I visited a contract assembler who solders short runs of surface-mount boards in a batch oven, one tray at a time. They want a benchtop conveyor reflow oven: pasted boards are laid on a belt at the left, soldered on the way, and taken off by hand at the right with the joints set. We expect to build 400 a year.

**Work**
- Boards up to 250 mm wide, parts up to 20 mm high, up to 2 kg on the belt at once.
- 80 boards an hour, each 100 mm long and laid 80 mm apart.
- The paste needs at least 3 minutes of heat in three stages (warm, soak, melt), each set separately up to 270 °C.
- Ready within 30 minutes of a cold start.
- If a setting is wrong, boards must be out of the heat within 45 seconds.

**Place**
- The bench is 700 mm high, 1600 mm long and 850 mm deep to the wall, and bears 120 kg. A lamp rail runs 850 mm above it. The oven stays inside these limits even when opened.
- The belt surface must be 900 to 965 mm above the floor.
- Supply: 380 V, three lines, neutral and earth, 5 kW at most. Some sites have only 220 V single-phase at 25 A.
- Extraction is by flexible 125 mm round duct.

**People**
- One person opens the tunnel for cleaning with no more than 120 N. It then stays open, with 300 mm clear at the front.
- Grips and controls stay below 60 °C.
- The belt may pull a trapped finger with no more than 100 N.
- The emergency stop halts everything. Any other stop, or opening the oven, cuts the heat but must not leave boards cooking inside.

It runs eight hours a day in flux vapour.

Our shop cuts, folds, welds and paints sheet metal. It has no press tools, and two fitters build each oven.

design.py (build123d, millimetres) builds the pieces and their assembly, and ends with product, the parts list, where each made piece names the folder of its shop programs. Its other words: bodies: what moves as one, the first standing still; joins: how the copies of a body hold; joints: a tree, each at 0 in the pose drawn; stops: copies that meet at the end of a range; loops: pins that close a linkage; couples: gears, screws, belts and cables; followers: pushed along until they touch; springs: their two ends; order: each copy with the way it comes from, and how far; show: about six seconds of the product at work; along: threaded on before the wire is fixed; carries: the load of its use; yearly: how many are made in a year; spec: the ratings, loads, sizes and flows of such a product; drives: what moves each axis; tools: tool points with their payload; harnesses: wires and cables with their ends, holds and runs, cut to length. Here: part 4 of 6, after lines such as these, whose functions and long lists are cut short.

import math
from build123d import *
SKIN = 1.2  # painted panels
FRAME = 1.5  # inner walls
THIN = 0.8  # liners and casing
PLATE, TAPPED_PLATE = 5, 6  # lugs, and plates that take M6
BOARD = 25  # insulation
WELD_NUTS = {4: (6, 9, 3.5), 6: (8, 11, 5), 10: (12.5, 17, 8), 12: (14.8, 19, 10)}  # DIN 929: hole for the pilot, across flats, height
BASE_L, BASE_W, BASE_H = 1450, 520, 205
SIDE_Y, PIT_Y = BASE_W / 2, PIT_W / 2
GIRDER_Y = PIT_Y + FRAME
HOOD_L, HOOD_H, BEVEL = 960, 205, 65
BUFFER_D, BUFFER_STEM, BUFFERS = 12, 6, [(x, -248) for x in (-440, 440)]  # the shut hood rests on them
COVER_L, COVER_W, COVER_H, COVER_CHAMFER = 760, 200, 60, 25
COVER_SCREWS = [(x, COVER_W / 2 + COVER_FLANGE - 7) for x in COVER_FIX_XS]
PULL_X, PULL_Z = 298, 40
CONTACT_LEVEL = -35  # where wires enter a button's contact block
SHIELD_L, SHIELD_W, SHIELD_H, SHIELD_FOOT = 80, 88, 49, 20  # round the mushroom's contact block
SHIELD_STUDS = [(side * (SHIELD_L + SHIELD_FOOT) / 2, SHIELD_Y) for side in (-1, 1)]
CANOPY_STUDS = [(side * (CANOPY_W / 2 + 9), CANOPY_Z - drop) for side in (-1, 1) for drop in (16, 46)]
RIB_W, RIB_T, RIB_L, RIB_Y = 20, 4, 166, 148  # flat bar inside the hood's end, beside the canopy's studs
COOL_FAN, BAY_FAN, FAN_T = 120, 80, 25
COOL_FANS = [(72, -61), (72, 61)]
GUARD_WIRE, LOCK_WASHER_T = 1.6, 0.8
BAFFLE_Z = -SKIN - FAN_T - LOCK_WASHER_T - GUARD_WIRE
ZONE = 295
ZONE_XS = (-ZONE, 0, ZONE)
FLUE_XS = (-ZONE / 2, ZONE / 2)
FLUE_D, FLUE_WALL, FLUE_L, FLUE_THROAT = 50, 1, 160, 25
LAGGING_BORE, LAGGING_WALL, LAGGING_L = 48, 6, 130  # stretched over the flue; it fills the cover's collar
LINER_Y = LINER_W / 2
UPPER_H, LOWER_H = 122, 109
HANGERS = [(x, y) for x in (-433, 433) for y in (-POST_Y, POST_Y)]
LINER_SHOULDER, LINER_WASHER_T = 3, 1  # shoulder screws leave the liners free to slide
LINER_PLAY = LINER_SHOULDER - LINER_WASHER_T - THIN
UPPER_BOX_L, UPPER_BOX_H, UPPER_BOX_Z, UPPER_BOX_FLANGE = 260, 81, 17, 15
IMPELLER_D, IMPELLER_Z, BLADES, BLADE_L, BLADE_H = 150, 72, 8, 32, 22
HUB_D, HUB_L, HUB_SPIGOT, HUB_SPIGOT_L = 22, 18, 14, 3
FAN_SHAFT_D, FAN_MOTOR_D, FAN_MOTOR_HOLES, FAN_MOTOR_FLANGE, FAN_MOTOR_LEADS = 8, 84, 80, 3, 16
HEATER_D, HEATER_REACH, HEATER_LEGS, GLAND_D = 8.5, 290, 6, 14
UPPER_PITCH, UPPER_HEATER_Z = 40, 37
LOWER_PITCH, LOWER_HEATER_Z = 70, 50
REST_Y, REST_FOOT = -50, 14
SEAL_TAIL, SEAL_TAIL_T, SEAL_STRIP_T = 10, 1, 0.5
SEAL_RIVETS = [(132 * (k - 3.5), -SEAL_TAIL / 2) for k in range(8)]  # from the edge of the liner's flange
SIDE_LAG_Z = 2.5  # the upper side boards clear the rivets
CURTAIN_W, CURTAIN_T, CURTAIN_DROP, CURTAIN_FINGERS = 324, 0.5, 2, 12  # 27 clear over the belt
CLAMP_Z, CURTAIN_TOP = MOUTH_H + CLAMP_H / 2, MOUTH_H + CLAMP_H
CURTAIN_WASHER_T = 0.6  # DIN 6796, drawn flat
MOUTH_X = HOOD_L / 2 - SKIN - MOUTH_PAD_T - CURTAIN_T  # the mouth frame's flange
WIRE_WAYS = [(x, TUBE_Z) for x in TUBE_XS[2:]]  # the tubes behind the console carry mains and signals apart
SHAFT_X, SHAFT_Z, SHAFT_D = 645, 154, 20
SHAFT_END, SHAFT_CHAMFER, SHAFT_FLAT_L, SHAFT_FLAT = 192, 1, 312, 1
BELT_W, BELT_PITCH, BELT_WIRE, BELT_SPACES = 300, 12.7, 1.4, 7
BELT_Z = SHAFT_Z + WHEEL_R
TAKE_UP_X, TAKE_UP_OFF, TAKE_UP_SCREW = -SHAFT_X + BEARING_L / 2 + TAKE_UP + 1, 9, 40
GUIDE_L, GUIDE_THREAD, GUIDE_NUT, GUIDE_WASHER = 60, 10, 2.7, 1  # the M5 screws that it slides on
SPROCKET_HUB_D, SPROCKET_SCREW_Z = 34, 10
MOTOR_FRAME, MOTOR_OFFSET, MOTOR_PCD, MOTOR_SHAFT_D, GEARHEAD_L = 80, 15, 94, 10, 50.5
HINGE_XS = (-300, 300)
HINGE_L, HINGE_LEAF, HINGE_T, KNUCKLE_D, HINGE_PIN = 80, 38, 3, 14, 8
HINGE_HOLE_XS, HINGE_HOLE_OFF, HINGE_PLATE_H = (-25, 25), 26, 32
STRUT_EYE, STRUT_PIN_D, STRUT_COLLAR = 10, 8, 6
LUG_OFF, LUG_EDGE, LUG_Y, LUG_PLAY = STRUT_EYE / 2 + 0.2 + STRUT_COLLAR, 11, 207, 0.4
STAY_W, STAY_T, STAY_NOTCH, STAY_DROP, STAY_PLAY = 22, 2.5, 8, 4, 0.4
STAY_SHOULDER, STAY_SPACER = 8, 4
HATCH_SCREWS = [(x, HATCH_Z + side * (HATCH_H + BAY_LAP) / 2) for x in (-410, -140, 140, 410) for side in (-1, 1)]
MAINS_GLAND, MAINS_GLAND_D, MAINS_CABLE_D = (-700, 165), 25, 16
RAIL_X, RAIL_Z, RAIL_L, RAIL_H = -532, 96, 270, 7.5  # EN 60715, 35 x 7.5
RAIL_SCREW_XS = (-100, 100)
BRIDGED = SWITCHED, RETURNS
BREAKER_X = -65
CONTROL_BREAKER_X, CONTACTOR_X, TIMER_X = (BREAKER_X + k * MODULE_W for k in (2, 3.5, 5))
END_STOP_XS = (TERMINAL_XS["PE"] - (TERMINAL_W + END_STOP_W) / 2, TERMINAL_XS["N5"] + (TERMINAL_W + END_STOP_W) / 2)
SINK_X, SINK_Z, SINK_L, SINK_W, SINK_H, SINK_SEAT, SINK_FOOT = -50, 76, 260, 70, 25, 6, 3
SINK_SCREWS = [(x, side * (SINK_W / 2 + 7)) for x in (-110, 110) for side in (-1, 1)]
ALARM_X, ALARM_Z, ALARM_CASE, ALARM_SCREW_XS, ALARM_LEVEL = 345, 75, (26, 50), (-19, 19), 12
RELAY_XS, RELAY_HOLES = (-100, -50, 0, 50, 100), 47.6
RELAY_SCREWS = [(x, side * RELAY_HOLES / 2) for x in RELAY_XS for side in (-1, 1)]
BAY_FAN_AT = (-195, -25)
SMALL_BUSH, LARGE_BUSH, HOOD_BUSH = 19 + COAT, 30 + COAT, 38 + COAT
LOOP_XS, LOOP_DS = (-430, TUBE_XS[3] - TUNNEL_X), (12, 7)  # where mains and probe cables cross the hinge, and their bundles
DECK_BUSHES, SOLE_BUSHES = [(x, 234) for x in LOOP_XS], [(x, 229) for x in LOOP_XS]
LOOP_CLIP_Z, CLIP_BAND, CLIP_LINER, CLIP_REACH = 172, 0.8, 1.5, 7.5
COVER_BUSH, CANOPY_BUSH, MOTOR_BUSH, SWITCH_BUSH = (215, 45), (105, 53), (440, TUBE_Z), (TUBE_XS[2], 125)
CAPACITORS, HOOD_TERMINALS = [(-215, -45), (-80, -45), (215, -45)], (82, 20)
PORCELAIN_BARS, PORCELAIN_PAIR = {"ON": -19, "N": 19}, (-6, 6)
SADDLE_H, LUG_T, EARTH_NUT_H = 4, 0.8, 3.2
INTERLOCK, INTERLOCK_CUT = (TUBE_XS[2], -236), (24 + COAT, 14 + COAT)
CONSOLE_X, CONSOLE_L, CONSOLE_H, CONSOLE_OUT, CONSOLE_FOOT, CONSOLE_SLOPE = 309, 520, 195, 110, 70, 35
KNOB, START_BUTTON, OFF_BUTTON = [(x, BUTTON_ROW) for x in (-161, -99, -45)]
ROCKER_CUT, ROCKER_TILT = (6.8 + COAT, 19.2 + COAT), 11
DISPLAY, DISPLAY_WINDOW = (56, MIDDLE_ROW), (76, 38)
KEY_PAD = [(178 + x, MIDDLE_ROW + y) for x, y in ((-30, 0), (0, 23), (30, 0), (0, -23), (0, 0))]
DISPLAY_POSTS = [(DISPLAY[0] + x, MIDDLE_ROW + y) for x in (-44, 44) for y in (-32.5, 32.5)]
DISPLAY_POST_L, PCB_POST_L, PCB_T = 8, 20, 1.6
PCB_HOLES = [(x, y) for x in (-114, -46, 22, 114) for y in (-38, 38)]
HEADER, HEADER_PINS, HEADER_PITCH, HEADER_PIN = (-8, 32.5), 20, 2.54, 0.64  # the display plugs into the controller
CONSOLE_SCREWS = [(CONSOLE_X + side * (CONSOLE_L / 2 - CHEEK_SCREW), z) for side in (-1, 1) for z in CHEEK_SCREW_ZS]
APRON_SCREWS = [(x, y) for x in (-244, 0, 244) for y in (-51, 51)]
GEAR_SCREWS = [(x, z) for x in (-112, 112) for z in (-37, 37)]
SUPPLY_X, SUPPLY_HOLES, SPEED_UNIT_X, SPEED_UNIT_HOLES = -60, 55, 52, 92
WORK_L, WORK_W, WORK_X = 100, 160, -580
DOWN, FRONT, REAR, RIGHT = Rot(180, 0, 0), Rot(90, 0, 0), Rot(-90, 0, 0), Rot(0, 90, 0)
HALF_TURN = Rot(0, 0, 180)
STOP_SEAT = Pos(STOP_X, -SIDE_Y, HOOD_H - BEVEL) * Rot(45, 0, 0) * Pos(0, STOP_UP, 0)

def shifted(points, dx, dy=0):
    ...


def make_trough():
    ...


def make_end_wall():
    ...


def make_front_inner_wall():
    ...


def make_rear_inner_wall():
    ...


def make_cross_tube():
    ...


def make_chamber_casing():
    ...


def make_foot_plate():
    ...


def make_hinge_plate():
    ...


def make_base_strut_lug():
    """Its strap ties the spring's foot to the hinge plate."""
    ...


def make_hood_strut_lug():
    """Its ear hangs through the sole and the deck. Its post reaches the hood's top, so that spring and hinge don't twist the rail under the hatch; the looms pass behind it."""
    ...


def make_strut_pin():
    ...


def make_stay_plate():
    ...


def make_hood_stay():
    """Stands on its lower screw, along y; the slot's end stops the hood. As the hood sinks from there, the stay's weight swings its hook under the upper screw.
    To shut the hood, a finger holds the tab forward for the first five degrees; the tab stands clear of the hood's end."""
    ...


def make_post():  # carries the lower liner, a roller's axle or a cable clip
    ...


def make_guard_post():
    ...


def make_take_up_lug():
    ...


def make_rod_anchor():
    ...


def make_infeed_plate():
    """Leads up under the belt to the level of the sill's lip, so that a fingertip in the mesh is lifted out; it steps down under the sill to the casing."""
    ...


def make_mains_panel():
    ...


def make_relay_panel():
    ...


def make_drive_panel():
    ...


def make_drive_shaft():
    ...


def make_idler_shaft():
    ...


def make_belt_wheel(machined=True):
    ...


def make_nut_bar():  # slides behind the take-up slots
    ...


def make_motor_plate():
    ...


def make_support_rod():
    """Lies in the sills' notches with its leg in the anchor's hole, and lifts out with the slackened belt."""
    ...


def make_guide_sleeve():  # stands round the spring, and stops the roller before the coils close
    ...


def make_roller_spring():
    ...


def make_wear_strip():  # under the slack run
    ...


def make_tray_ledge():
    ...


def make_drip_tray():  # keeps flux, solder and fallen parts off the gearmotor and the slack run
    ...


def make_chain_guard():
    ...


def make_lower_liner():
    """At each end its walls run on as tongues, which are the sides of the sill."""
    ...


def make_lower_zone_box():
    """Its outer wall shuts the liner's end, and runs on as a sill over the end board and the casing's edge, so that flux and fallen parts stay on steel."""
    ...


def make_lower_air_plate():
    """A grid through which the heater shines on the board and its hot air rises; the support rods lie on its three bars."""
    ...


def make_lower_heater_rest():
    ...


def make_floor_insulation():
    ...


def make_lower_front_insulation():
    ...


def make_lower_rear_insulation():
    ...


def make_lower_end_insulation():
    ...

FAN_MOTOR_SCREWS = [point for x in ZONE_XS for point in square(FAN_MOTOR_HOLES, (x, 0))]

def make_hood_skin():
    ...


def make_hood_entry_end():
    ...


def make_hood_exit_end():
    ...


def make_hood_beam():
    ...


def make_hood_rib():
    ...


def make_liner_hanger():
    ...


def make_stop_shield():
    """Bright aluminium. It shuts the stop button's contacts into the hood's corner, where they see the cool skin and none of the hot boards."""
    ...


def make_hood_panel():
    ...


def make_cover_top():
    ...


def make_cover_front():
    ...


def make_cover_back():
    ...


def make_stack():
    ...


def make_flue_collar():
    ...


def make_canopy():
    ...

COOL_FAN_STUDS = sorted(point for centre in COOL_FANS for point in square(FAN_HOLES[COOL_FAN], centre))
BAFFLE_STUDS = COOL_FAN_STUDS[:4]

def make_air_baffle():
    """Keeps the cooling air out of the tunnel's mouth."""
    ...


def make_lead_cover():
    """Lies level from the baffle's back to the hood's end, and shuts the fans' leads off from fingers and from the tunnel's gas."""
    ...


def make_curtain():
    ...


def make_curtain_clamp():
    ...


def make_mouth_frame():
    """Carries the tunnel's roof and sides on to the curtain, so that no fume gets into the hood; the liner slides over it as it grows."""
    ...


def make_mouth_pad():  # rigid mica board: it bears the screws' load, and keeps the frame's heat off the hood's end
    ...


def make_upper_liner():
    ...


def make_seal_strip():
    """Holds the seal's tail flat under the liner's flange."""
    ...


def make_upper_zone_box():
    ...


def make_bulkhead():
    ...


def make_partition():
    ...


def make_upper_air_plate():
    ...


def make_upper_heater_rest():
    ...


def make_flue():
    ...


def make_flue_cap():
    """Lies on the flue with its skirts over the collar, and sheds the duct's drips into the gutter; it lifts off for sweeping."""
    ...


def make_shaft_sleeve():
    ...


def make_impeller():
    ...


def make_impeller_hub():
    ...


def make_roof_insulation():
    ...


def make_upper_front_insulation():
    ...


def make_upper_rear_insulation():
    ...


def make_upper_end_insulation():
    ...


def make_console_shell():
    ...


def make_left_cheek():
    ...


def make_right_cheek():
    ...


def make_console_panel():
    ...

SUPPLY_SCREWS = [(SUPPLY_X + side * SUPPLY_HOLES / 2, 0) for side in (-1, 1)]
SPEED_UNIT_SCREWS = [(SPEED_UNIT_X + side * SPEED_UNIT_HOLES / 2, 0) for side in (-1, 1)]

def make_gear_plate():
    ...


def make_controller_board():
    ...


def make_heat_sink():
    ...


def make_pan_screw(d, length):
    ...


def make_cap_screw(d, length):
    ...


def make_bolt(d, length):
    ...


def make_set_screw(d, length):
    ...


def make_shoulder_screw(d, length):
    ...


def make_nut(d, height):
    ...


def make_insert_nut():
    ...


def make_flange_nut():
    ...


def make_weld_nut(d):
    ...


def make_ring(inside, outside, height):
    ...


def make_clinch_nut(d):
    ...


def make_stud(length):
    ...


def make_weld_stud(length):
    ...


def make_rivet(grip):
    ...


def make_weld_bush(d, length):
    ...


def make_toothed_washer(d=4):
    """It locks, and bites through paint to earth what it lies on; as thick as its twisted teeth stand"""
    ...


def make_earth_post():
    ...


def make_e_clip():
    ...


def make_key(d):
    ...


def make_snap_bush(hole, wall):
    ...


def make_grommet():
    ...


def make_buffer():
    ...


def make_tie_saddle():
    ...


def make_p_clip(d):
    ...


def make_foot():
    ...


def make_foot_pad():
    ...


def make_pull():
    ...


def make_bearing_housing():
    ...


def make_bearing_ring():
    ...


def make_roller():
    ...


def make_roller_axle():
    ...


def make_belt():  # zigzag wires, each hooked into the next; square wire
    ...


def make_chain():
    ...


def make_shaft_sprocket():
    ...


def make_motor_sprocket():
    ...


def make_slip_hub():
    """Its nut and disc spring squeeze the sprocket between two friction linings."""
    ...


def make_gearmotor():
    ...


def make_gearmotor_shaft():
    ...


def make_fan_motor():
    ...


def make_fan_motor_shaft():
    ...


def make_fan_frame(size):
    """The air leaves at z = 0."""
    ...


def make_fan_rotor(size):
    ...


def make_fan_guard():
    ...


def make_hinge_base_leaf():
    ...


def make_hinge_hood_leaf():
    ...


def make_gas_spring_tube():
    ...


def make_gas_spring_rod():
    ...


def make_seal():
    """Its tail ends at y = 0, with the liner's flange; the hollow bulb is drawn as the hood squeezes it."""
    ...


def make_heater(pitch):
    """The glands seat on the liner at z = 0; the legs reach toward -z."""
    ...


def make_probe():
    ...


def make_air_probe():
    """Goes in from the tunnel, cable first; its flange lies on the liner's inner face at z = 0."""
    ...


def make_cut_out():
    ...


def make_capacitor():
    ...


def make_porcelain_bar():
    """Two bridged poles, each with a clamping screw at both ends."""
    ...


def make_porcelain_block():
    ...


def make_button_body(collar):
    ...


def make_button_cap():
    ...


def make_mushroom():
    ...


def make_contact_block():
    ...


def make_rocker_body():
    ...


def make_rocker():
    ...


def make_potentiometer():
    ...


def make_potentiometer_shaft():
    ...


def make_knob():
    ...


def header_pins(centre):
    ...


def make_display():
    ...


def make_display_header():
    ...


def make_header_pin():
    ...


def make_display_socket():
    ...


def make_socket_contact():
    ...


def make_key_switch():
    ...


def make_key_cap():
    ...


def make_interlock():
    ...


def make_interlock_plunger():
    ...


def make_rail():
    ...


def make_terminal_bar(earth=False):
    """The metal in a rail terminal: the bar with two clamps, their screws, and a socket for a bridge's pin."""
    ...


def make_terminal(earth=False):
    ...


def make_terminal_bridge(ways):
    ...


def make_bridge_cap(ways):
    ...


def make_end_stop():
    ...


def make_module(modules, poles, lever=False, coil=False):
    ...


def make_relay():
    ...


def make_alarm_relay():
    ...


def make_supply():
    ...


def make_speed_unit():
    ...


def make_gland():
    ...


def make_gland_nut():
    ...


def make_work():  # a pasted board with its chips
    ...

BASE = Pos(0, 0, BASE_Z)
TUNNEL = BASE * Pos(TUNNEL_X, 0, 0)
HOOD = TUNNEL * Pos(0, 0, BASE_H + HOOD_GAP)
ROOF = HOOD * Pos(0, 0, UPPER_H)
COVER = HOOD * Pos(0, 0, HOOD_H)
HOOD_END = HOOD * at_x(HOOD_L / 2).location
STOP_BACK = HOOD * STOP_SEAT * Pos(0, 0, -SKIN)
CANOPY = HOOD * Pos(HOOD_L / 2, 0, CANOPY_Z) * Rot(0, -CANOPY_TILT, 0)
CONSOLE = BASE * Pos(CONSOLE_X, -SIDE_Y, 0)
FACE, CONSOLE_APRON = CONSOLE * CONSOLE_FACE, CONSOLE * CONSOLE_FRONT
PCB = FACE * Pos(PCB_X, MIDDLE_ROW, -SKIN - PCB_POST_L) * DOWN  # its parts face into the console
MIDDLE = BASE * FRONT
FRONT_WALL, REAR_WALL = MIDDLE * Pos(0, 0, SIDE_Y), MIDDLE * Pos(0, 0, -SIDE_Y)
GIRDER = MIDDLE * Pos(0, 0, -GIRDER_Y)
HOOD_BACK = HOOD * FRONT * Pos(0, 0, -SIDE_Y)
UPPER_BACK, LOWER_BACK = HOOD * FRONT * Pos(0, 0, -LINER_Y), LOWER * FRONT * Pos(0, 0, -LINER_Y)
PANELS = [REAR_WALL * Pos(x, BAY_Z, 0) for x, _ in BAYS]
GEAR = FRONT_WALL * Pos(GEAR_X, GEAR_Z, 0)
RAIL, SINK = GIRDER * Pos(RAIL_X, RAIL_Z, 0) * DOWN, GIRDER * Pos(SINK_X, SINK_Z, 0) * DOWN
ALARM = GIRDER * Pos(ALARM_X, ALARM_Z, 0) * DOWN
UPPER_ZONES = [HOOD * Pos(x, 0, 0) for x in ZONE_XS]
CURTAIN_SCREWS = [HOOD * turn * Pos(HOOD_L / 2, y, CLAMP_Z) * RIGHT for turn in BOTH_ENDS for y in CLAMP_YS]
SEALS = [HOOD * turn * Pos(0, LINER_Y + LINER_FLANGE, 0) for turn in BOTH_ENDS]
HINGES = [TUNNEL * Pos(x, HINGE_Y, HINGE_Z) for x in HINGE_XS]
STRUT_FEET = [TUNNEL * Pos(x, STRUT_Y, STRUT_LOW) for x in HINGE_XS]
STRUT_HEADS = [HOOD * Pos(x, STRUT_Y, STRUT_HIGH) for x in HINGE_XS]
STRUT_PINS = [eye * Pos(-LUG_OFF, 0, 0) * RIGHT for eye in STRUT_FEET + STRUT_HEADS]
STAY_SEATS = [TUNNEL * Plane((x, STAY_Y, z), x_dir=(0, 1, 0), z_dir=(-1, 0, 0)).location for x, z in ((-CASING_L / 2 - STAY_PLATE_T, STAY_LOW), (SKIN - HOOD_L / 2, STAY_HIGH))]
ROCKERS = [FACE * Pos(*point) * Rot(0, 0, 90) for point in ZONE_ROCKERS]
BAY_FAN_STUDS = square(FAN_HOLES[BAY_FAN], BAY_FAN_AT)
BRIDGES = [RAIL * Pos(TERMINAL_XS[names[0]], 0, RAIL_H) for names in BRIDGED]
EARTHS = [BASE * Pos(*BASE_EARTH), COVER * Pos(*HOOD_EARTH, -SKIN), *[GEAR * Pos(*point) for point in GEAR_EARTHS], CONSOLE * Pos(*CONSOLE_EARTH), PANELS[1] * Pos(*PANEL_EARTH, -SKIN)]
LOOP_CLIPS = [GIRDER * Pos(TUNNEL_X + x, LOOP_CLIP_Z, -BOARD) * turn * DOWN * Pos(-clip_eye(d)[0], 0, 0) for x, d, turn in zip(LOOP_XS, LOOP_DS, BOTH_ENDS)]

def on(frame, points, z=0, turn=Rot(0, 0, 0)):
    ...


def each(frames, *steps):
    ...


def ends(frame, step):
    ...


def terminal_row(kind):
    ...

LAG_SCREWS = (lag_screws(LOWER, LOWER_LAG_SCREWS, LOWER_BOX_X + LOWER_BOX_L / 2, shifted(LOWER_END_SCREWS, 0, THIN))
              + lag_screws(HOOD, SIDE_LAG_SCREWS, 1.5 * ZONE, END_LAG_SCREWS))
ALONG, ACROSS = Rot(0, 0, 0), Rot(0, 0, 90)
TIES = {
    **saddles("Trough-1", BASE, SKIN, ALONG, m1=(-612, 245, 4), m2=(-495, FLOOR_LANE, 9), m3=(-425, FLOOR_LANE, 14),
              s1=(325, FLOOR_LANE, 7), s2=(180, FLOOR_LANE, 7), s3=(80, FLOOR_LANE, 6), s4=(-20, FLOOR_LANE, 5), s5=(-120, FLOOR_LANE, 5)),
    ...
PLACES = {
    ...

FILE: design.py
    "Hood rib": on(COVER, [(HOOD_L / 2 - SKIN - RIB_T / 2, y) for y in (-RIB_Y, RIB_Y)], -SKIN),
    "Liner hanger": on(ROOF, HANGERS, LINER_PLAY),
    "Hood clinch nut": on(COVER, FAN_MOTOR_SCREWS + COVER_SCREWS, -SKIN, DOWN) + on(HOOD_BACK, HATCH_SCREWS, SKIN),
    "Hood panel": [HOOD_BACK],
    "Hood panel washer": on(HOOD_BACK, HATCH_SCREWS, -SKIN, DOWN),
    "Hood panel screw": on(HOOD_BACK, HATCH_SCREWS, -SKIN - LOCK_WASHER_T, DOWN),
    "Pull": on(HOOD * FRONT, [(-PULL_X, PULL_Z), (PULL_X, PULL_Z)], SIDE_Y),
    "Cover top": [COVER],
    "Cover front": [COVER * Pos(0, -COVER_W / 2, 0)],
    "Cover back": [COVER * Pos(0, COVER_W / 2, 0)],
    "Stack": on(COVER, [(x, 0) for x in FLUE_XS], COVER_H),
    "Flue collar": on(COVER, [(x, 0) for x in FLUE_XS], COVER_H),
    "Cover washer": on(COVER, COVER_SCREWS, SKIN),
    "Cover screw": on(COVER, COVER_SCREWS, SKIN + LOCK_WASHER_T),
    "Curtain": ends(HOOD, Pos(MOUTH_X + CURTAIN_T, 0, 0)),
    "Curtain clamp": ends(HOOD, Pos(MOUTH_X - THIN, 0, CLAMP_Z)),
    "Mouth frame": ends(HOOD, Pos(MOUTH_X, 0, 0)),
    "Mouth pad": ends(HOOD, Pos(MOUTH_X + CURTAIN_T, 0, 0)),
    "Curtain washer": CURTAIN_SCREWS,
    "Curtain screw": each(CURTAIN_SCREWS, Pos(0, 0, CURTAIN_WASHER_T)),
    "Hood buffer": on(TUNNEL, BUFFERS, BASE_H),
    "Hood seal": SEALS,
    "Seal strip": each(SEALS, Pos(0, 0, -SEAL_TAIL_T - SEAL_STRIP_T)),
    "Seal rivet": [place for seal in SEALS for place in on(seal, SEAL_RIVETS, THIN)],
    # upper chamber
    "Upper liner": [HOOD],
    "Upper zone box": each(UPPER_ZONES, Pos(0, 0, UPPER_BOX_Z)),
    "Bulkhead": ends(HOOD, Pos(1.5 * ZONE, 0, 0)),
    "Partition": on(HOOD, [(x, 0) for x in FLUE_XS]),
    "Flue": on(ROOF, [(x, 0) for x in FLUE_XS]),
    "Flue cap": on(ROOF, [(x, 0) for x in FLUE_XS], FLUE_L + THIN, DOWN),
    "Flue lagging": on(ROOF, [(x, 0) for x in FLUE_XS], BOARD),
    "Shaft sleeve": each(UPPER_ZONES, Pos(0, 0, UPPER_H)),
    "Roof insulation": [ROOF],
    "Upper front insulation": [HOOD * HALF_TURN * Pos(0, LINER_Y, SIDE_LAG_Z)],
    "Upper rear insulation": [HOOD * Pos(0, LINER_Y, SIDE_LAG_Z)],
    "Upper end insulation": ends(HOOD, Pos(1.5 * ZONE, 0, 0)),
    "Insulation washer": LAG_SCREWS,
    "Insulation screw": each(LAG_SCREWS, Pos(0, 0, 1)),
    "Upper heater": on(UPPER_BACK, [(x, UPPER_HEATER_Z) for x in ZONE_XS], THIN, DOWN),
    "Upper air plate": each(UPPER_ZONES, Pos(0, 0, UPPER_BOX_Z - THIN)),
    "Upper heater rest": each(UPPER_ZONES, Pos(0, REST_Y, UPPER_BOX_Z)),
    "Fan motor": each(UPPER_ZONES, Pos(0, 0, HOOD_H)),
    "Fan motor shaft": each(UPPER_ZONES, Pos(0, 0, HOOD_H)),
    "Fan motor washer": on(COVER, FAN_MOTOR_SCREWS, FAN_MOTOR_FLANGE),
    "Fan motor screw": on(COVER, FAN_MOTOR_SCREWS, FAN_MOTOR_FLANGE + LOCK_WASHER_T),
    "Impeller": each(UPPER_ZONES, Pos(0, 0, IMPELLER_Z)),
    "Impeller hub": each(UPPER_ZONES, Pos(0, 0, IMPELLER_Z)),
    "Impeller set screw": each(UPPER_ZONES, Pos(FAN_SHAFT_D / 2 - SHAFT_FLAT + 12, 0, IMPELLER_Z - HUB_L / 2) * RIGHT),
    "Impeller locknut": each(UPPER_ZONES, Pos(HUB_D / 2, 0, IMPELLER_Z - HUB_L / 2) * RIGHT),
    "Run capacitor": on(COVER, CAPACITORS),
    "Hood terminal block": on(COVER, [HOOD_TERMINALS]),
    "Hood terminal bar": on(COVER, shifted([(x, 0) for x in PORCELAIN_BARS.values()], *HOOD_TERMINALS)),
    "Deck stud": on(COVER, [*CAPACITORS, HOOD_TERMINALS], -SKIN),
    "Deck nut": on(COVER, CAPACITORS, 2) + on(COVER, [HOOD_TERMINALS], 4),
    # cooling zone
    "Canopy": [CANOPY],
    "Canopy stud": on(HOOD_END, CANOPY_STUDS, -SKIN),
    "Canopy washer": on(HOOD_END, CANOPY_STUDS, SKIN),
    "Canopy nut": on(HOOD_END, CANOPY_STUDS, SKIN + LOCK_WASHER_T),
    "Cooling fan": on(CANOPY, COOL_FANS, -SKIN - FAN_T),
    "Cooling fan rotor": on(CANOPY, COOL_FANS, -SKIN - FAN_T),
    "Fan washer": on(CANOPY, COOL_FAN_STUDS, -SKIN - FAN_T, DOWN) + on(PANELS[1], BAY_FAN_STUDS, FAN_T),
    "Fan guard": on(CANOPY, COOL_FANS, BAFFLE_Z + GUARD_WIRE),
    "Fan stud": on(CANOPY, COOL_FAN_STUDS, 0, DOWN) + on(PANELS[1], BAY_FAN_STUDS, -SKIN),
    "Air baffle": [CANOPY * Pos(0, 0, BAFFLE_Z)],
    "Lead cover": [CANOPY * Pos(0, 0, BAFFLE_Z)],
    "Fan nut": on(CANOPY, BAFFLE_STUDS, BAFFLE_Z - THIN, DOWN) + on(CANOPY, COOL_FAN_STUDS[4:], BAFFLE_Z, DOWN) + on(PANELS[1], BAY_FAN_STUDS, FAN_T + LOCK_WASHER_T),
    # hinges, gas springs and stay, the base's side first
    "Hinge base leaf": HINGES,
    "Hinge hood leaf": HINGES,
    "Hinge plate": [hinge * FRONT * Pos(0, way * HINGE_HOLE_OFF, KNUCKLE_D / 2 + SKIN) for way in (-1, 1) for hinge in HINGES],
    "Hinge screw": [hinge * Pos(x, HINGE_T - KNUCKLE_D / 2, way * HINGE_HOLE_OFF) * REAR for way in (-1, 1) for hinge in HINGES for x in HINGE_HOLE_XS],
    "Base strut lug": each(STRUT_FEET, Pos(-LUG_OFF, 0, 0)),
    "Hood strut lug": on(HOOD, [(x - LUG_OFF, 0) for x in HINGE_XS]),
    "Strut pin": STRUT_PINS,
    "Strut pin nut": each(STRUT_PINS, Pos(0, 0, -PLATE) * DOWN),
    "Strut clip": each(STRUT_PINS, Pos(0, 0, STRUT_COLLAR + STRUT_EYE + 0.45) * Rot(0, 0, -90)),
    "Gas spring rod": STRUT_FEET,
    "Gas spring tube": STRUT_HEADS,
    "Stay plate": [STAY_SEATS[0], STAY_SEATS[1] * Rot(0, 0, -90)],

    "Hood stay": [STAY_SEATS[0] * Pos(0, 0, (STAY_SHOULDER + STAY_SPACER - SKIN - STAY_T) / 2) * HALF_TURN],
    "Stay spacer": [STAY_SEATS[0], STAY_SEATS[1] * Pos(0, 0, SKIN)],
    "Stay screw": STAY_SEATS,
    # console
    "Console shell": [CONSOLE],
    "Left cheek": [CONSOLE * Pos(-CONSOLE_L / 2, 0, 0)],
    "Right cheek": [CONSOLE * Pos(CONSOLE_L / 2, 0, 0)],
    "Console screw": on(FRONT_WALL, CONSOLE_SCREWS, SKIN),
    "Console panel": [CONSOLE_APRON],
    "Console clinch nut": on(CONSOLE_APRON, APRON_SCREWS, -SKIN, DOWN),
    "Console panel washer": on(CONSOLE_APRON, APRON_SCREWS, SKIN),
    "Console panel screw": on(CONSOLE_APRON, APRON_SCREWS, SKIN + LOCK_WASHER_T),
    "Display bush": on(FACE, DISPLAY_POSTS, -SKIN),
    "Display": on(FACE, [DISPLAY], -SKIN - DISPLAY_POST_L),
    "Display header": on(FACE, shifted([HEADER], *DISPLAY), -SKIN - DISPLAY_POST_L - PCB_T),
    "Header pin": on(FACE, shifted(header_pins(HEADER), *DISPLAY), -SKIN - DISPLAY_POST_L - PCB_T),
    "Display screw": on(FACE, DISPLAY_POSTS, -SKIN - DISPLAY_POST_L - PCB_T, DOWN),
    "Board bush": on(PCB, PCB_HOLES, -PCB_POST_L, DOWN),
    "Controller board": [PCB],
    "Board screw": on(PCB, PCB_HOLES, PCB_T),
    "Display socket": on(FACE, shifted([HEADER], *DISPLAY), -SKIN - PCB_POST_L),
    "Socket contact": on(FACE, shifted(header_pins(HEADER), *DISPLAY), -SKIN - PCB_POST_L),
    "Key switch": on(FACE, KEY_PAD, -SKIN - PCB_POST_L),
    "Blue key": on(FACE, KEY_PAD[:4], -SKIN - PCB_POST_L),
    "Red key": on(FACE, KEY_PAD[4:], -SKIN - PCB_POST_L),
    "Rocker switch": ROCKERS,
    "Zone rocker": each(ROCKERS, Rot(0, ROCKER_TILT, 0)),
    "Potentiometer": on(FACE, [KNOB], -SKIN, Rot(0, 0, 45)),
    "Potentiometer shaft": on(FACE, [KNOB], -SKIN),
    "Potentiometer nut": on(FACE, [KNOB]),
    "Speed knob": on(FACE, [KNOB], -SKIN),
    "Button body": on(FACE, [START_BUTTON, OFF_BUTTON]),
    "Green button": on(FACE, [START_BUTTON]),
    "Red button": on(FACE, [OFF_BUTTON]),
    "Stop body": [HOOD * STOP_SEAT],
    "Stop mushroom": [HOOD * STOP_SEAT],
    "Contact block": on(FACE, [START_BUTTON], -SKIN) + on(FACE, [OFF_BUTTON], -SKIN, HALF_TURN),
    "Stop contact block": [STOP_BACK],
    "Stop shield": [STOP_BACK],
    "Shield stud": on(STOP_BACK, SHIELD_STUDS, 0, DOWN),
    "Shield nut": on(STOP_BACK, SHIELD_STUDS, -SKIN, DOWN),
    "Shield bush": [STOP_BACK * Pos(SHIELD_L / 2, 0, CONTACT_LEVEL) * RIGHT],
    "Gear plate": [GEAR],
    "Gear plate screw": on(GEAR, GEAR_SCREWS, SKIN),
    "Gear clinch nut": on(GEAR, SPEED_UNIT_SCREWS, 0, DOWN),
    "Power supply": [GEAR * Pos(SUPPLY_X, 0, SKIN)],
    "Supply screw": on(GEAR, SUPPLY_SCREWS, 0, DOWN),
    "Speed unit": [GEAR * Pos(SPEED_UNIT_X, 0, SKIN)],
    "Speed unit screw": on(GEAR, SPEED_UNIT_SCREWS, SKIN + 3),
    # power gear and wire ways
    "Rail": [RAIL],
    "Rail screw": on(RAIL, [(x, 0) for x in RAIL_SCREW_XS], 1),
    "Mains terminal": terminal_row("Mains terminal"),
    "Mains terminal bar": terminal_row("Mains terminal"),
    "Neutral terminal": terminal_row("Neutral terminal"),
    "Neutral terminal bar": terminal_row("Neutral terminal"),
    "Earth terminal": terminal_row("Earth terminal"),
    "Earth terminal bar": terminal_row("Earth terminal"),
    "Live bridge": BRIDGES[:1],
    "Live bridge cap": BRIDGES[:1],
    "Neutral bridge": BRIDGES[1:],
    "Neutral bridge cap": BRIDGES[1:],
    "End stop": on(RAIL, [(x, 0) for x in END_STOP_XS], RAIL_H),
    "Main breaker": [RAIL * Pos(BREAKER_X, 0, RAIL_H)],
    "Control breaker": [RAIL * Pos(CONTROL_BREAKER_X, 0, RAIL_H)],
    "Contactor": [RAIL * Pos(CONTACTOR_X, 0, RAIL_H)],
    "Run-on timer": [RAIL * Pos(TIMER_X, 0, RAIL_H)],
    "Alarm relay": [ALARM],
    "Alarm relay screw": on(ALARM, [(x, 0) for x in ALARM_SCREW_XS], 3),
    "Heat sink": [SINK],
    "Heat sink screw": on(SINK, SINK_SCREWS, SINK_FOOT),
    "Solid state relay": on(SINK, [(x, 0) for x in RELAY_XS], SINK_H),
    "Relay screw": on(SINK, RELAY_SCREWS, SINK_H + 3),
    "Bay fan": on(PANELS[1], [BAY_FAN_AT], FAN_T, DOWN * ACROSS),
    "Bay fan rotor": on(PANELS[1], [BAY_FAN_AT], FAN_T, DOWN),
    "Mains gland": on(REAR_WALL, [MAINS_GLAND], 0, DOWN),
    "Gland nut": on(REAR_WALL, [MAINS_GLAND], SKIN),
    "Earth stud": EARTHS,
    "Earth nut": each(EARTHS, Pos(0, 0, SKIN)),
    "Earth washer": each(EARTHS, Pos(0, 0, SKIN + EARTH_NUT_H + LUG_T)),
    "Earth locknut": each(EARTHS, Pos(0, 0, SKIN + EARTH_NUT_H + LUG_T + LOCK_WASHER_T)),
    "Tube bush": on(GIRDER, WIRE_WAYS, 0, DOWN) + on(MIDDLE, WIRE_WAYS, GIRDER_Y) + on(MIDDLE, [MOTOR_BUSH], PIT_Y, DOWN),
    "Canopy bush": on(HOOD_END, [CANOPY_BUSH]),
    "Console bush": on(FRONT_WALL, [MOTOR_BUSH, SWITCH_BUSH]),
    "Cable bush": on(TUNNEL, DECK_BUSHES, BASE_H) + on(FRONT_WALL, WIRE_WAYS) + on(COVER, [COVER_BUSH]),
    "Hood bush": on(HOOD, SOLE_BUSHES, 0, DOWN),
    "Tie saddle": [place for _, place, _ in TIES.values()],
    "Mains clip": LOOP_CLIPS[:1],
    "Probe clip": LOOP_CLIPS[1:],
    "Clip screw": each(LOOP_CLIPS, Pos(0, 0, 2 * CLIP_BAND)),
    "Hood switch": on(BASE, [INTERLOCK], BASE_H),
    "Hood switch plunger": on(BASE, [INTERLOCK], BASE_H),
    "Work board": [BASE * Pos(WORK_X, 0, BELT_Z + BELT_WIRE / 2)],
}


def placed(name, piece):
    return [place * piece for place in PLACES[name]]


if __name__ == "__main__":
    assembly = Compound(children=[
        *placed("Trough", make_trough()),  # Trough
        *placed("End wall", make_end_wall()),  # End wall
        *placed("Front inner wall", make_front_inner_wall()),  # Front inner wall
        *placed("Rear inner wall", make_rear_inner_wall()),  # Rear inner wall
        *placed("Cross tube", make_cross_tube()),  # Cross tube
        *placed("Chamber casing", make_chamber_casing()),  # Chamber casing
        *placed("Foot plate", make_foot_plate()),  # Foot plate
        *placed("Foot weld nut", make_weld_nut(12)),  # Foot weld nut
        *placed("Foot", make_foot()),  # Foot
        *placed("Foot pad", make_foot_pad()),  # Foot pad
        *placed("Foot locknut", make_nut(12, 10.8)),  # Foot locknut
        *placed("Post", make_post()),  # Post
        *placed("Take-up lug", make_take_up_lug()),  # Take-up lug
        *placed("Rod anchor", make_rod_anchor()),  # Rod anchor
        *placed("Infeed plate", make_infeed_plate()),  # Infeed plate
        *placed("Bearing weld nut", make_weld_nut(10)),  # Bearing weld nut
        *placed("Motor weld nut", make_weld_nut(6)),  # Motor weld nut
        *placed("Base clinch nut", make_clinch_nut(4)),  # Base clinch nut
        *placed("Girder clinch nut", make_clinch_nut(4)),  # Girder clinch nut
        *placed("Mains panel", make_mains_panel()),  # Mains panel
        *placed("Relay panel", make_relay_panel()),  # Relay panel
        *placed("Drive panel", make_drive_panel()),  # Drive panel
        *placed("Panel washer", make_toothed_washer()),  # Panel washer
        *placed("Panel screw", make_pan_screw(4, 8)),  # Panel screw
        *placed("Drive shaft", make_drive_shaft()),  # Drive shaft
        *placed("Idler shaft", make_idler_shaft()),  # Idler shaft
        *placed("Belt wheel", make_belt_wheel()),  # Belt wheel
        *placed("Wheel set screw", make_set_screw(5, 10)),  # Wheel set screw
        *placed("Bearing housing", make_bearing_housing()),  # Bearing housing
        *placed("Bearing inner ring", make_bearing_ring()),  # Bearing inner ring
        *placed("Bearing grub screw", make_set_screw(6, 6)),  # Bearing grub screw
        *placed("Bearing washer", make_ring(10.5, 20, 2)),  # Bearing washer
        *placed("Bearing bolt", make_bolt(10, 25)),  # Bearing bolt
        *placed("Nut bar", make_nut_bar()),  # Nut bar
        *placed("Take-up screw", make_bolt(6, TAKE_UP_SCREW)),  # Take-up screw
        *placed("Take-up locknut", make_nut(6, 5.2)),  # Take-up locknut
        *placed("Return roller", make_roller()),  # Return roller
        *placed("Roller axle", make_roller_axle()),  # Roller axle
        *placed("Axle screw", make_cap_screw(5, 16)),  # Axle screw
        *placed("Guide screw", make_cap_screw(5, GUIDE_L)),  # Guide screw
        *placed("Guide locknut", make_nut(5, GUIDE_NUT)),  # Guide locknut
        *placed("Guide washer", make_ring(5.3, 10, GUIDE_WASHER)),  # Guide washer
        *placed("Roller spring", make_roller_spring()),  # Roller spring
        *placed("Guide sleeve", make_guide_sleeve()),  # Guide sleeve
        *placed("Wear strip", make_wear_strip()),  # Wear strip
        *placed("Wear strip screw", make_pan_screw(3.5, 9.5)),  # Wear strip screw
        *placed("Tray ledge", make_tray_ledge()),  # Tray ledge
        *placed("Ledge clinch nut", make_clinch_nut(4)),  # Ledge clinch nut
        *placed("Drip tray", make_drip_tray()),  # Drip tray
        *placed("Tray screw", make_pan_screw(4, 6)),  # Tray screw
        *placed("Support rod", make_support_rod()),  # Support rod
        *placed("Wire belt", make_belt()),  # Wire belt
        *placed("Motor plate", make_motor_plate()),  # Motor plate
        *placed("Gearmotor", make_gearmotor()),  # Gearmotor
        *placed("Gearmotor shaft", make_gearmotor_shaft()),  # Gearmotor shaft
        *placed("Gearmotor washer", make_ring(5.3, 10, 1)),  # Gearmotor washer
        *placed("Gearmotor screw", make_cap_screw(5, 60)),  # Gearmotor screw
        *placed("Motor plate washer", make_ring(6.4, 12, 1.6)),  # Motor plate washer
        *placed("Motor plate screw", make_cap_screw(6, 16)),  # Motor plate screw
        *placed("Motor key", make_key(MOTOR_SHAFT_D)),  # Motor key
        *placed("Shaft key", make_key(SHAFT_D)),  # Shaft key
        *placed("Motor sprocket", make_motor_sprocket()),  # Motor sprocket
        *placed("Slip hub", make_slip_hub()),  # Slip hub
        *placed("Shaft sprocket", make_shaft_sprocket()),  # Shaft sprocket
        *placed("Sprocket set screw", make_set_screw(5, 6)),  # Sprocket set screw
        *placed("Chain", make_chain()),  # Chain
        *placed("Guard post", make_guard_post()),  # Guard post
        *placed("Chain guard", make_chain_guard()),  # Chain guard
        *placed("Guard screw", make_cap_screw(5, 10)),  # Guard screw
        *placed("Floor insulation", make_floor_insulation()),  # Floor insulation
        *placed("Lower front insulation", make_lower_front_insulation()),  # Lower front insulation
        *placed("Lower rear insulation", make_lower_rear_insulation()),  # Lower rear insulation
        *placed("Lower end insulation", make_lower_end_insulation()),  # Lower end insulation
        *placed("Lower liner", make_lower_liner()),  # Lower liner
        *placed("Lower zone box", make_lower_zone_box()),  # Lower zone box
        *placed("Lower heater rest", make_lower_heater_rest()),  # Lower heater rest
        *placed("Lower heater", make_heater(LOWER_PITCH)),  # Lower heater
        *placed("Lower air plate", make_lower_air_plate()),  # Lower air plate
        *placed("Liner washer", make_ring(7.1, 13, LINER_WASHER_T)),  # Liner washer
        *placed("Liner screw", make_shoulder_screw(5, LINER_SHOULDER)),  # Liner screw
        *placed("Earth post", make_earth_post()),  # Earth post
        *placed("Earth post washer", make_toothed_washer()),  # Earth post washer
        *placed("Earth post nut", make_nut(4, 3.2)),  # Earth post nut
        *placed("Earth post screw", make_pan_screw(4, 8)),  # Earth post screw
        *placed("Heater nut", make_nut(14, 7)),  # Heater nut
        *placed("Thermocouple", make_probe()),  # Thermocouple
        *placed("Thermocouple nut", make_nut(8, 4)),  # Thermocouple nut
        *placed("Air thermocouple", make_air_probe()),  # Air thermocouple
        *placed("Thermocouple screw", make_pan_screw(3.5, 6.5)),  # Thermocouple screw
        *placed("Thermal cut-out", make_cut_out()),  # Thermal cut-out
        *placed("Cut-out nut", make_nut(4, 3.2)),  # Cut-out nut
        *placed("Air plate nut", make_weld_nut(4)),  # Air plate nut
        *placed("Air plate screw", make_pan_screw(4, 6)),  # Air plate screw
        *placed("Hood skin", make_hood_skin()),  # Hood skin
        *placed("Hood entry end", make_hood_entry_end()),  # Hood entry end
        *placed("Hood exit end", make_hood_exit_end()),  # Hood exit end
        *placed("Hood beam", make_hood_beam()),  # Hood beam
        *placed("Hood rib", make_hood_rib()),  # Hood rib
        *placed("Liner hanger", make_liner_hanger()),  # Liner hanger
        *placed("Hood clinch nut", make_clinch_nut(4)),  # Hood clinch nut
        *placed("Hood panel", make_hood_panel()),  # Hood panel
        *placed("Hood panel washer", make_toothed_washer()),  # Hood panel washer
        *placed("Hood panel screw", make_pan_screw(4, 8)),  # Hood panel screw
        *placed("Pull", make_pull()),  # Pull
        *placed("Cover top", make_cover_top()),  # Cover top
        *placed("Cover front", make_cover_front()),  # Cover front
        *placed("Cover back", make_cover_back()),  # Cover back
        *placed("Stack", make_stack()),  # Stack
        *placed("Flue collar", make_flue_collar()),  # Flue collar
        *placed("Cover washer", make_toothed_washer()),  # Cover washer
        *placed("Cover screw", make_pan_screw(4, 8)),  # Cover screw
        *placed("Curtain", make_curtain()),  # Curtain
        *placed("Curtain clamp", make_curtain_clamp()),  # Curtain clamp
        *placed("Mouth frame", make_mouth_frame()),  # Mouth frame
        *placed("Mouth pad", make_mouth_pad()),  # Mouth pad
        *placed("Curtain washer", make_ring(3.2, 7, CURTAIN_WASHER_T)),  # Curtain washer
        *placed("Curtain screw", make_pan_screw(3, 10)),  # Curtain screw
        *placed("Hood buffer", make_buffer()),  # Hood buffer
        *placed("Hood seal", make_seal()),  # Hood seal
        *placed("Seal strip", make_seal_strip()),  # Seal strip
        *placed("Seal rivet", make_rivet(THIN + SEAL_TAIL_T + SEAL_STRIP_T)),  # Seal rivet
        *placed("Upper liner", make_upper_liner()),  # Upper liner
        *placed("Upper zone box", make_upper_zone_box()),  # Upper zone box
        *placed("Bulkhead", make_bulkhead()),  # Bulkhead
        *placed("Partition", make_partition()),  # Partition
        *placed("Flue", make_flue()),  # Flue
        *placed("Flue cap", make_flue_cap()),  # Flue cap
        *placed("Flue lagging", make_ring(LAGGING_BORE, LAGGING_BORE + 2 * LAGGING_WALL, LAGGING_L)),  # Flue lagging
        *placed("Shaft sleeve", make_shaft_sleeve()),  # Shaft sleeve
        *placed("Roof insulation", make_roof_insulation()),  # Roof insulation
        *placed("Upper front insulation", make_upper_front_insulation()),  # Upper front insulation
        *placed("Upper rear insulation", make_upper_rear_insulation()),  # Upper rear insulation
        *placed("Upper end insulation", make_upper_end_insulation()),  # Upper end insulation
        *placed("Insulation washer", make_ring(4.3, 25, 1)),  # Insulation washer
        *placed("Insulation screw", make_pan_screw(3.5, 32)),  # Insulation screw
        *placed("Upper heater", make_heater(UPPER_PITCH)),  # Upper heater
        *placed("Upper air plate", make_upper_air_plate()),  # Upper air plate
        *placed("Upper heater rest", make_upper_heater_rest()),  # Upper heater rest
        *placed("Fan motor", make_fan_motor()),  # Fan motor
        *placed("Fan motor shaft", make_fan_motor_shaft()),  # Fan motor shaft
        *placed("Fan motor washer", make_toothed_washer()),  # Fan motor washer
        *placed("Fan motor screw", make_pan_screw(4, 8)),  # Fan motor screw
        *placed("Impeller", make_impeller()),  # Impeller
        *placed("Impeller hub", make_impeller_hub()),  # Impeller hub
        *placed("Impeller set screw", make_set_screw(5, 12)),  # Impeller set screw
        *placed("Impeller locknut", make_nut(5, 2.5)),  # Impeller locknut
        *placed("Run capacitor", make_capacitor()),  # Run capacitor
        *placed("Hood terminal block", make_porcelain_block()),  # Hood terminal block
        *placed("Hood terminal bar", make_porcelain_bar()),  # Hood terminal bar
        *placed("Deck stud", make_stud(12)),  # Deck stud
        *placed("Deck nut", make_nut(4, 3.2)),  # Deck nut
        *placed("Canopy", make_canopy()),  # Canopy
        *placed("Canopy stud", make_stud(8)),  # Canopy stud
        *placed("Canopy washer", make_toothed_washer()),  # Canopy washer
        *placed("Canopy nut", make_nut(4, 3.2)),  # Canopy nut
        *placed("Cooling fan", make_fan_frame(COOL_FAN)),  # Cooling fan
        *placed("Cooling fan rotor", make_fan_rotor(COOL_FAN)),  # Cooling fan rotor
        *placed("Fan washer", make_toothed_washer()),  # Fan washer
        *placed("Fan guard", make_fan_guard()),  # Fan guard
        *placed("Fan stud", make_stud(38)),  # Fan stud
        *placed("Air baffle", make_air_baffle()),  # Air baffle
        *placed("Lead cover", make_lead_cover()),  # Lead cover
        *placed("Fan nut", make_insert_nut()),  # Fan nut
        *placed("Hinge base leaf", make_hinge_base_leaf()),  # Hinge base leaf
        *placed("Hinge hood leaf", make_hinge_hood_leaf()),  # Hinge hood leaf
        *placed("Hinge plate", make_hinge_plate()),  # Hinge plate
        *placed("Hinge screw", make_cap_screw(6, 12)),  # Hinge screw
        *placed("Base strut lug", make_base_strut_lug()),  # Base strut lug
        *placed("Hood strut lug", make_hood_strut_lug()),  # Hood strut lug
        *placed("Strut pin", make_strut_pin()),  # Strut pin
        *placed("Strut pin nut", make_nut(8, 6.8)),  # Strut pin nut
        *placed("Strut clip", make_e_clip()),  # Strut clip
        *placed("Gas spring rod", make_gas_spring_rod()),  # Gas spring rod
        *placed("Gas spring tube", make_gas_spring_tube()),  # Gas spring tube
        *placed("Stay plate", make_stay_plate()),  # Stay plate
        *placed("Hood stay", make_hood_stay()),  # Hood stay
        *placed("Stay spacer", make_ring(8.2, 14, STAY_SPACER)),  # Stay spacer
        *placed("Stay screw", make_shoulder_screw(6, STAY_SHOULDER)),  # Stay screw
        *placed("Console shell", make_console_shell()),  # Console shell
        *placed("Left cheek", make_left_cheek()),  # Left cheek
        *placed("Right cheek", make_right_cheek()),  # Right cheek
        *placed("Console screw", make_pan_screw(4, 8)),  # Console screw
        *placed("Console panel", make_console_panel()),  # Console panel
        *placed("Console clinch nut", make_clinch_nut(3)),  # Console clinch nut
        *placed("Console panel washer", make_toothed_washer(3)),  # Console panel washer
        *placed("Console panel screw", make_pan_screw(3, 6)),  # Console panel screw
        *placed("Display bush", make_weld_bush(2.5, DISPLAY_POST_L)),  # Display bush
        *placed("Display", make_display()),  # Display
        *placed("Display header", make_display_header()),  # Display header
        *placed("Header pin", make_header_pin()),  # Header pin
        *placed("Display screw", make_pan_screw(2.5, 6)),  # Display screw
        *placed("Board bush", make_weld_bush(3, PCB_POST_L)),  # Board bush
        *placed("Controller board", make_controller_board()),  # Controller board
        *placed("Board screw", make_pan_screw(3, 6)),  # Board screw
        *placed("Display socket", make_display_socket()),  # Display socket
        *placed("Socket contact", make_socket_contact()),  # Socket contact
        *placed("Key switch", make_key_switch()),  # Key switch
        *placed("Blue key", make_key_cap()),  # Blue key
        *placed("Red key", make_key_cap()),  # Red key
        *placed("Rocker switch", make_rocker_body()),  # Rocker switch
        *placed("Zone rocker", make_rocker()),  # Zone rocker
        *placed("Potentiometer", make_potentiometer()),  # Potentiometer
        *placed("Potentiometer shaft", make_potentiometer_shaft()),  # Potentiometer shaft
        *placed("Potentiometer nut", make_nut(8, 4)),  # Potentiometer nut
        *placed("Speed knob", make_knob()),  # Speed knob
        *placed("Button body", make_button_body(7)),  # Button body
        *placed("Green button", make_button_cap()),  # Green button
        *placed("Red button", make_button_cap()),  # Red button
        *placed("Stop body", make_button_body(5)),  # Stop body
        *placed("Stop mushroom", make_mushroom()),  # Stop mushroom
        *placed("Contact block", make_contact_block()),  # Contact block
        *placed("Stop contact block", make_contact_block()),  # Stop contact block
        *placed("Stop shield", make_stop_shield()),  # Stop shield
        *placed("Shield stud", make_weld_stud(8)),  # Shield stud
        *placed("Shield nut", make_flange_nut()),  # Shield nut
        *placed("Shield bush", make_grommet()),  # Shield bush
        *placed("Gear plate", make_gear_plate()),  # Gear plate
        *placed("Gear plate screw", make_pan_screw(4, 8)),  # Gear plate screw
        *placed("Gear clinch nut", make_clinch_nut(4)),  # Gear clinch nut
        *placed("Power supply", make_supply()),  # Power supply
        *placed("Supply screw", make_pan_screw(3, 4)),  # Supply screw
        *placed("Speed unit", make_speed_unit()),  # Speed unit
        *placed("Speed unit screw", make_pan_screw(4, 8)),  # Speed unit screw
        *placed("Rail", make_rail()),  # Rail
        *placed("Rail screw", make_pan_screw(4, 6)),  # Rail screw
        *placed("Mains terminal", make_terminal()),  # Mains terminal
        *placed("Mains terminal bar", make_terminal_bar()),  # Mains terminal bar
        *placed("Neutral terminal", make_terminal()),  # Neutral terminal
        *placed("Neutral terminal bar", make_terminal_bar()),  # Neutral terminal bar
        *placed("Earth terminal", make_terminal(earth=True)),  # Earth terminal
        *placed("Earth terminal bar", make_terminal_bar(earth=True)),  # Earth terminal bar
        *placed("Live bridge", make_terminal_bridge(len(BRIDGED[0]))),  # Live bridge
        *placed("Live bridge cap", make_bridge_cap(len(BRIDGED[0]))),  # Live bridge cap
        *placed("Neutral bridge", make_terminal_bridge(len(BRIDGED[1]))),  # Neutral bridge
        *placed("Neutral bridge cap", make_bridge_cap(len(BRIDGED[1]))),  # Neutral bridge cap
        *placed("End stop", make_end_stop()),  # End stop
        *placed("Main breaker", make_module(3, 3, lever=True)),  # Main breaker
        *placed("Control breaker", make_module(1, 1, lever=True)),  # Control breaker
        *placed("Contactor", make_module(2, 4, coil=True)),  # Contactor
        *placed("Run-on timer", make_module(1, 2, coil=True)),  # Run-on timer
        *placed("Alarm relay", make_alarm_relay()),  # Alarm relay
        *placed("Alarm relay screw", make_pan_screw(4, 8)),  # Alarm relay screw
        *placed("Heat sink", make_heat_sink()),  # Heat sink
        *placed("Heat sink screw", make_pan_screw(4, 8)),  # Heat sink screw
        *placed("Solid state relay", make_relay()),  # Solid state relay
        *placed("Relay screw", make_pan_screw(4, 8)),  # Relay screw
        *placed("Bay fan", make_fan_frame(BAY_FAN)),  # Bay fan
        *placed("Bay fan rotor", make_fan_rotor(BAY_FAN)),  # Bay fan rotor
        *placed("Mains gland", make_gland()),  # Mains gland
        *placed("Gland nut", make_gland_nut()),  # Gland nut
        *placed("Earth stud", make_stud(15)),  # Earth stud
        *placed("Earth nut", make_nut(4, EARTH_NUT_H)),  # Earth nut
        *placed("Earth washer", make_toothed_washer()),  # Earth washer
        *placed("Earth locknut", make_nut(4, 3.2)),  # Earth locknut
        *placed("Tube bush", make_snap_bush(SMALL_BUSH, FRAME)),  # Tube bush
        *placed("Canopy bush", make_grommet()),  # Canopy bush
        *placed("Console bush", make_snap_bush(SMALL_BUSH, SKIN)),  # Console bush
        *placed("Cable bush", make_snap_bush(LARGE_BUSH, SKIN)),  # Cable bush
        *placed("Hood bush", make_snap_bush(HOOD_BUSH, SKIN)),  # Hood bush
        *placed("Tie saddle", make_tie_saddle()),  # Tie saddle
        *placed("Mains clip", make_p_clip(LOOP_DS[0])),  # Mains clip
        *placed("Probe clip", make_p_clip(LOOP_DS[1])),  # Probe clip
        *placed("Clip screw", make_cap_screw(5, 10)),  # Clip screw
        *placed("Hood switch", make_interlock()),  # Hood switch
        *placed("Hood switch plunger", make_interlock_plunger()),  # Hood switch plunger
        *placed("Work board", make_work()),  # Work board
    ])


# ---------------------------------------------------------------- The product

SHEET, STEEL, INOX, ALUMINIUM = "steel DC01", "mild steel S235", "stainless steel 304", "aluminium 5052-H32"
FIBRE, MICA, NYLON = "ceramic fibre board", "mica sheet", "PA6-GF30 V0"
PAINT, BARE, ZINC = "#b4b5b1 paint", "stainless steel", "zinc steel"
A2 = {"material": INOX, "finish": BARE}

BEARING = "two-bolt flange bearing, cast housing FL204 with ball insert UC204, bore 20"
ROLLER = "stainless conveyor roller 30 x 320 on ball bearings, axle 10"
GEARMOTOR = "speed-control gear motor 230 V 25 W, 1300 rpm, with tacho and gearbox 120:1, frame 80"
SLIP_HUB = "friction torque limiter d 30, bore 10, keyway 3, with sprocket 06B-1 of 15 teeth, set to 1.8 N m"  # 74 N at the belt, twice what it needs
FAN_MOTOR = "long-shaft oven fan motor 230 V 16 W, 1300 rpm, class H, d 84, shaft 8"
COOLING_FAN = "axial fan with shaded-pole motor, 120 x 120 x 25, 230 V 16 W, 115 m3/h, tabs 2.8"
VENT_FAN = "axial fan with shaded-pole motor, 80 x 80 x 25, 230 V 12 W, 21 m3/h"
HINGE = "heavy butt hinge 80 x 76 x 3, pin 8"
# The hood weighs 99 N m shut and 37 open. The two gas springs lift 54 and 49; shut, at 60 C and 10% strong, they lift 68.
GAS_SPRING = "gas spring with eyes 8/18, stroke 60, length 205, 500 N, damped in compression"
GROMMET = "silicone grommet for a 16 mm hole, 16 x 12, 1.2 mm panel, 200 C"
KEY_SWITCH = "tactile switch 12 x 12 with long stem and round cap 12"
ROCKER = "slim rocker switch 22 x 10, 1-pole, 6 A 250 V"
POTENTIOMETER = "rotary potentiometer 24 mm, 20k linear, D shaft 6, M8"
BUTTON = "industrial push button 22 mm, momentary, low metal bezel, with contact block 1 NO + 1 NC 240 V 3 A"
MUSHROOM = "emergency stop button 22 mm, low 40 mm head, twist release, with contact block 1 NO + 1 NC 240 V 3 A"
DOOR_SWITCH = "snap-in plunger door switch, 1 NO, 250 V 5 A"
FOOT = "levelling foot M12, pressed steel base 80, rubber pad"
LOCK_WASHER = "toothed lock washer DIN 6797 A 4.3"
MAINS_TERMINAL = "snap-on screw terminal for 35 rail, 4 mm2, 32 A"
NEUTRAL_TERMINAL = f"{MAINS_TERMINAL}, blue"
EARTH_TERMINAL = "snap-on earth terminal for 35 rail, 4 mm2, its foot bonded to the rail"
LIVE_BRIDGE, NEUTRAL_BRIDGE = (f"plug-in bridge for rail terminals, pitch 6.2, {len(names)} ways, 32 A" for names in BRIDGED)
PORCELAIN_BLOCK = "porcelain terminal block, 4 poles bridged in pairs, 4 mm2, 450 V"
PIN_HEADER, PIN_SOCKET = "pin header, male 1x20, 2.54 mm pitch", "pin header, female 1x20, 2.54 mm pitch, 7.1 mm high"


def made(folder, material, finish):
    return {"folder": folder, "material": material, "finish": finish}


def bought(name, **words):
    return {"bought": name, **words}


def unit(name, material, finish, grams, **words):
    return bought(name, material=material, finish=finish, grams=grams, **words)


def thread(male, d, pitch, z0, z1, x=0):
    return {"male": male, "d": d, "pitch": pitch, "from": [x, 0, z0], "to": [x, 0, z1]}


def weld_nut(d, material, finish, grams):
    return unit(f"weld nut DIN 929 M{d}", material, finish, grams, threads=[thread(False, d, {4: 0.7, 6: 1, 10: 1.5, 12: 1.75}[d], 0, WELD_NUTS[d][2])])


def heater_threads(pitch):
    return [thread(True, GLAND_D, 1.5, 0, 15, side * 2.5 * pitch) for side in (-1, 1)]


def radial_thread(d, pitch, inside, outside, z, angle):
    start, end = (list(Vector(size / 2, 0, z).rotate(Axis.Z, angle)) for size in (outside, inside))
    return {"male": False, "d": d, "pitch": pitch, "from": start, "to": end}


def hub_thread(shaft, hub):
    return radial_thread(5, 0.8, shaft, hub, SPROCKET_SCREW_Z, -90)


PIECES = {
    "Trough": made("trough", SHEET, PAINT),
    "End wall": made("end_wall", SHEET, PAINT),
    "Front inner wall": made("front_inner_wall", SHEET, PAINT),
    "Rear inner wall": made("rear_inner_wall", SHEET, PAINT),
    "Cross tube": made("cross_tube", STEEL, PAINT),
    "Chamber casing": made("chamber_casing", INOX, BARE),
    "Foot plate": made("foot_plate", STEEL, PAINT),
    "Foot weld nut": weld_nut(12, STEEL, PAINT, 14),
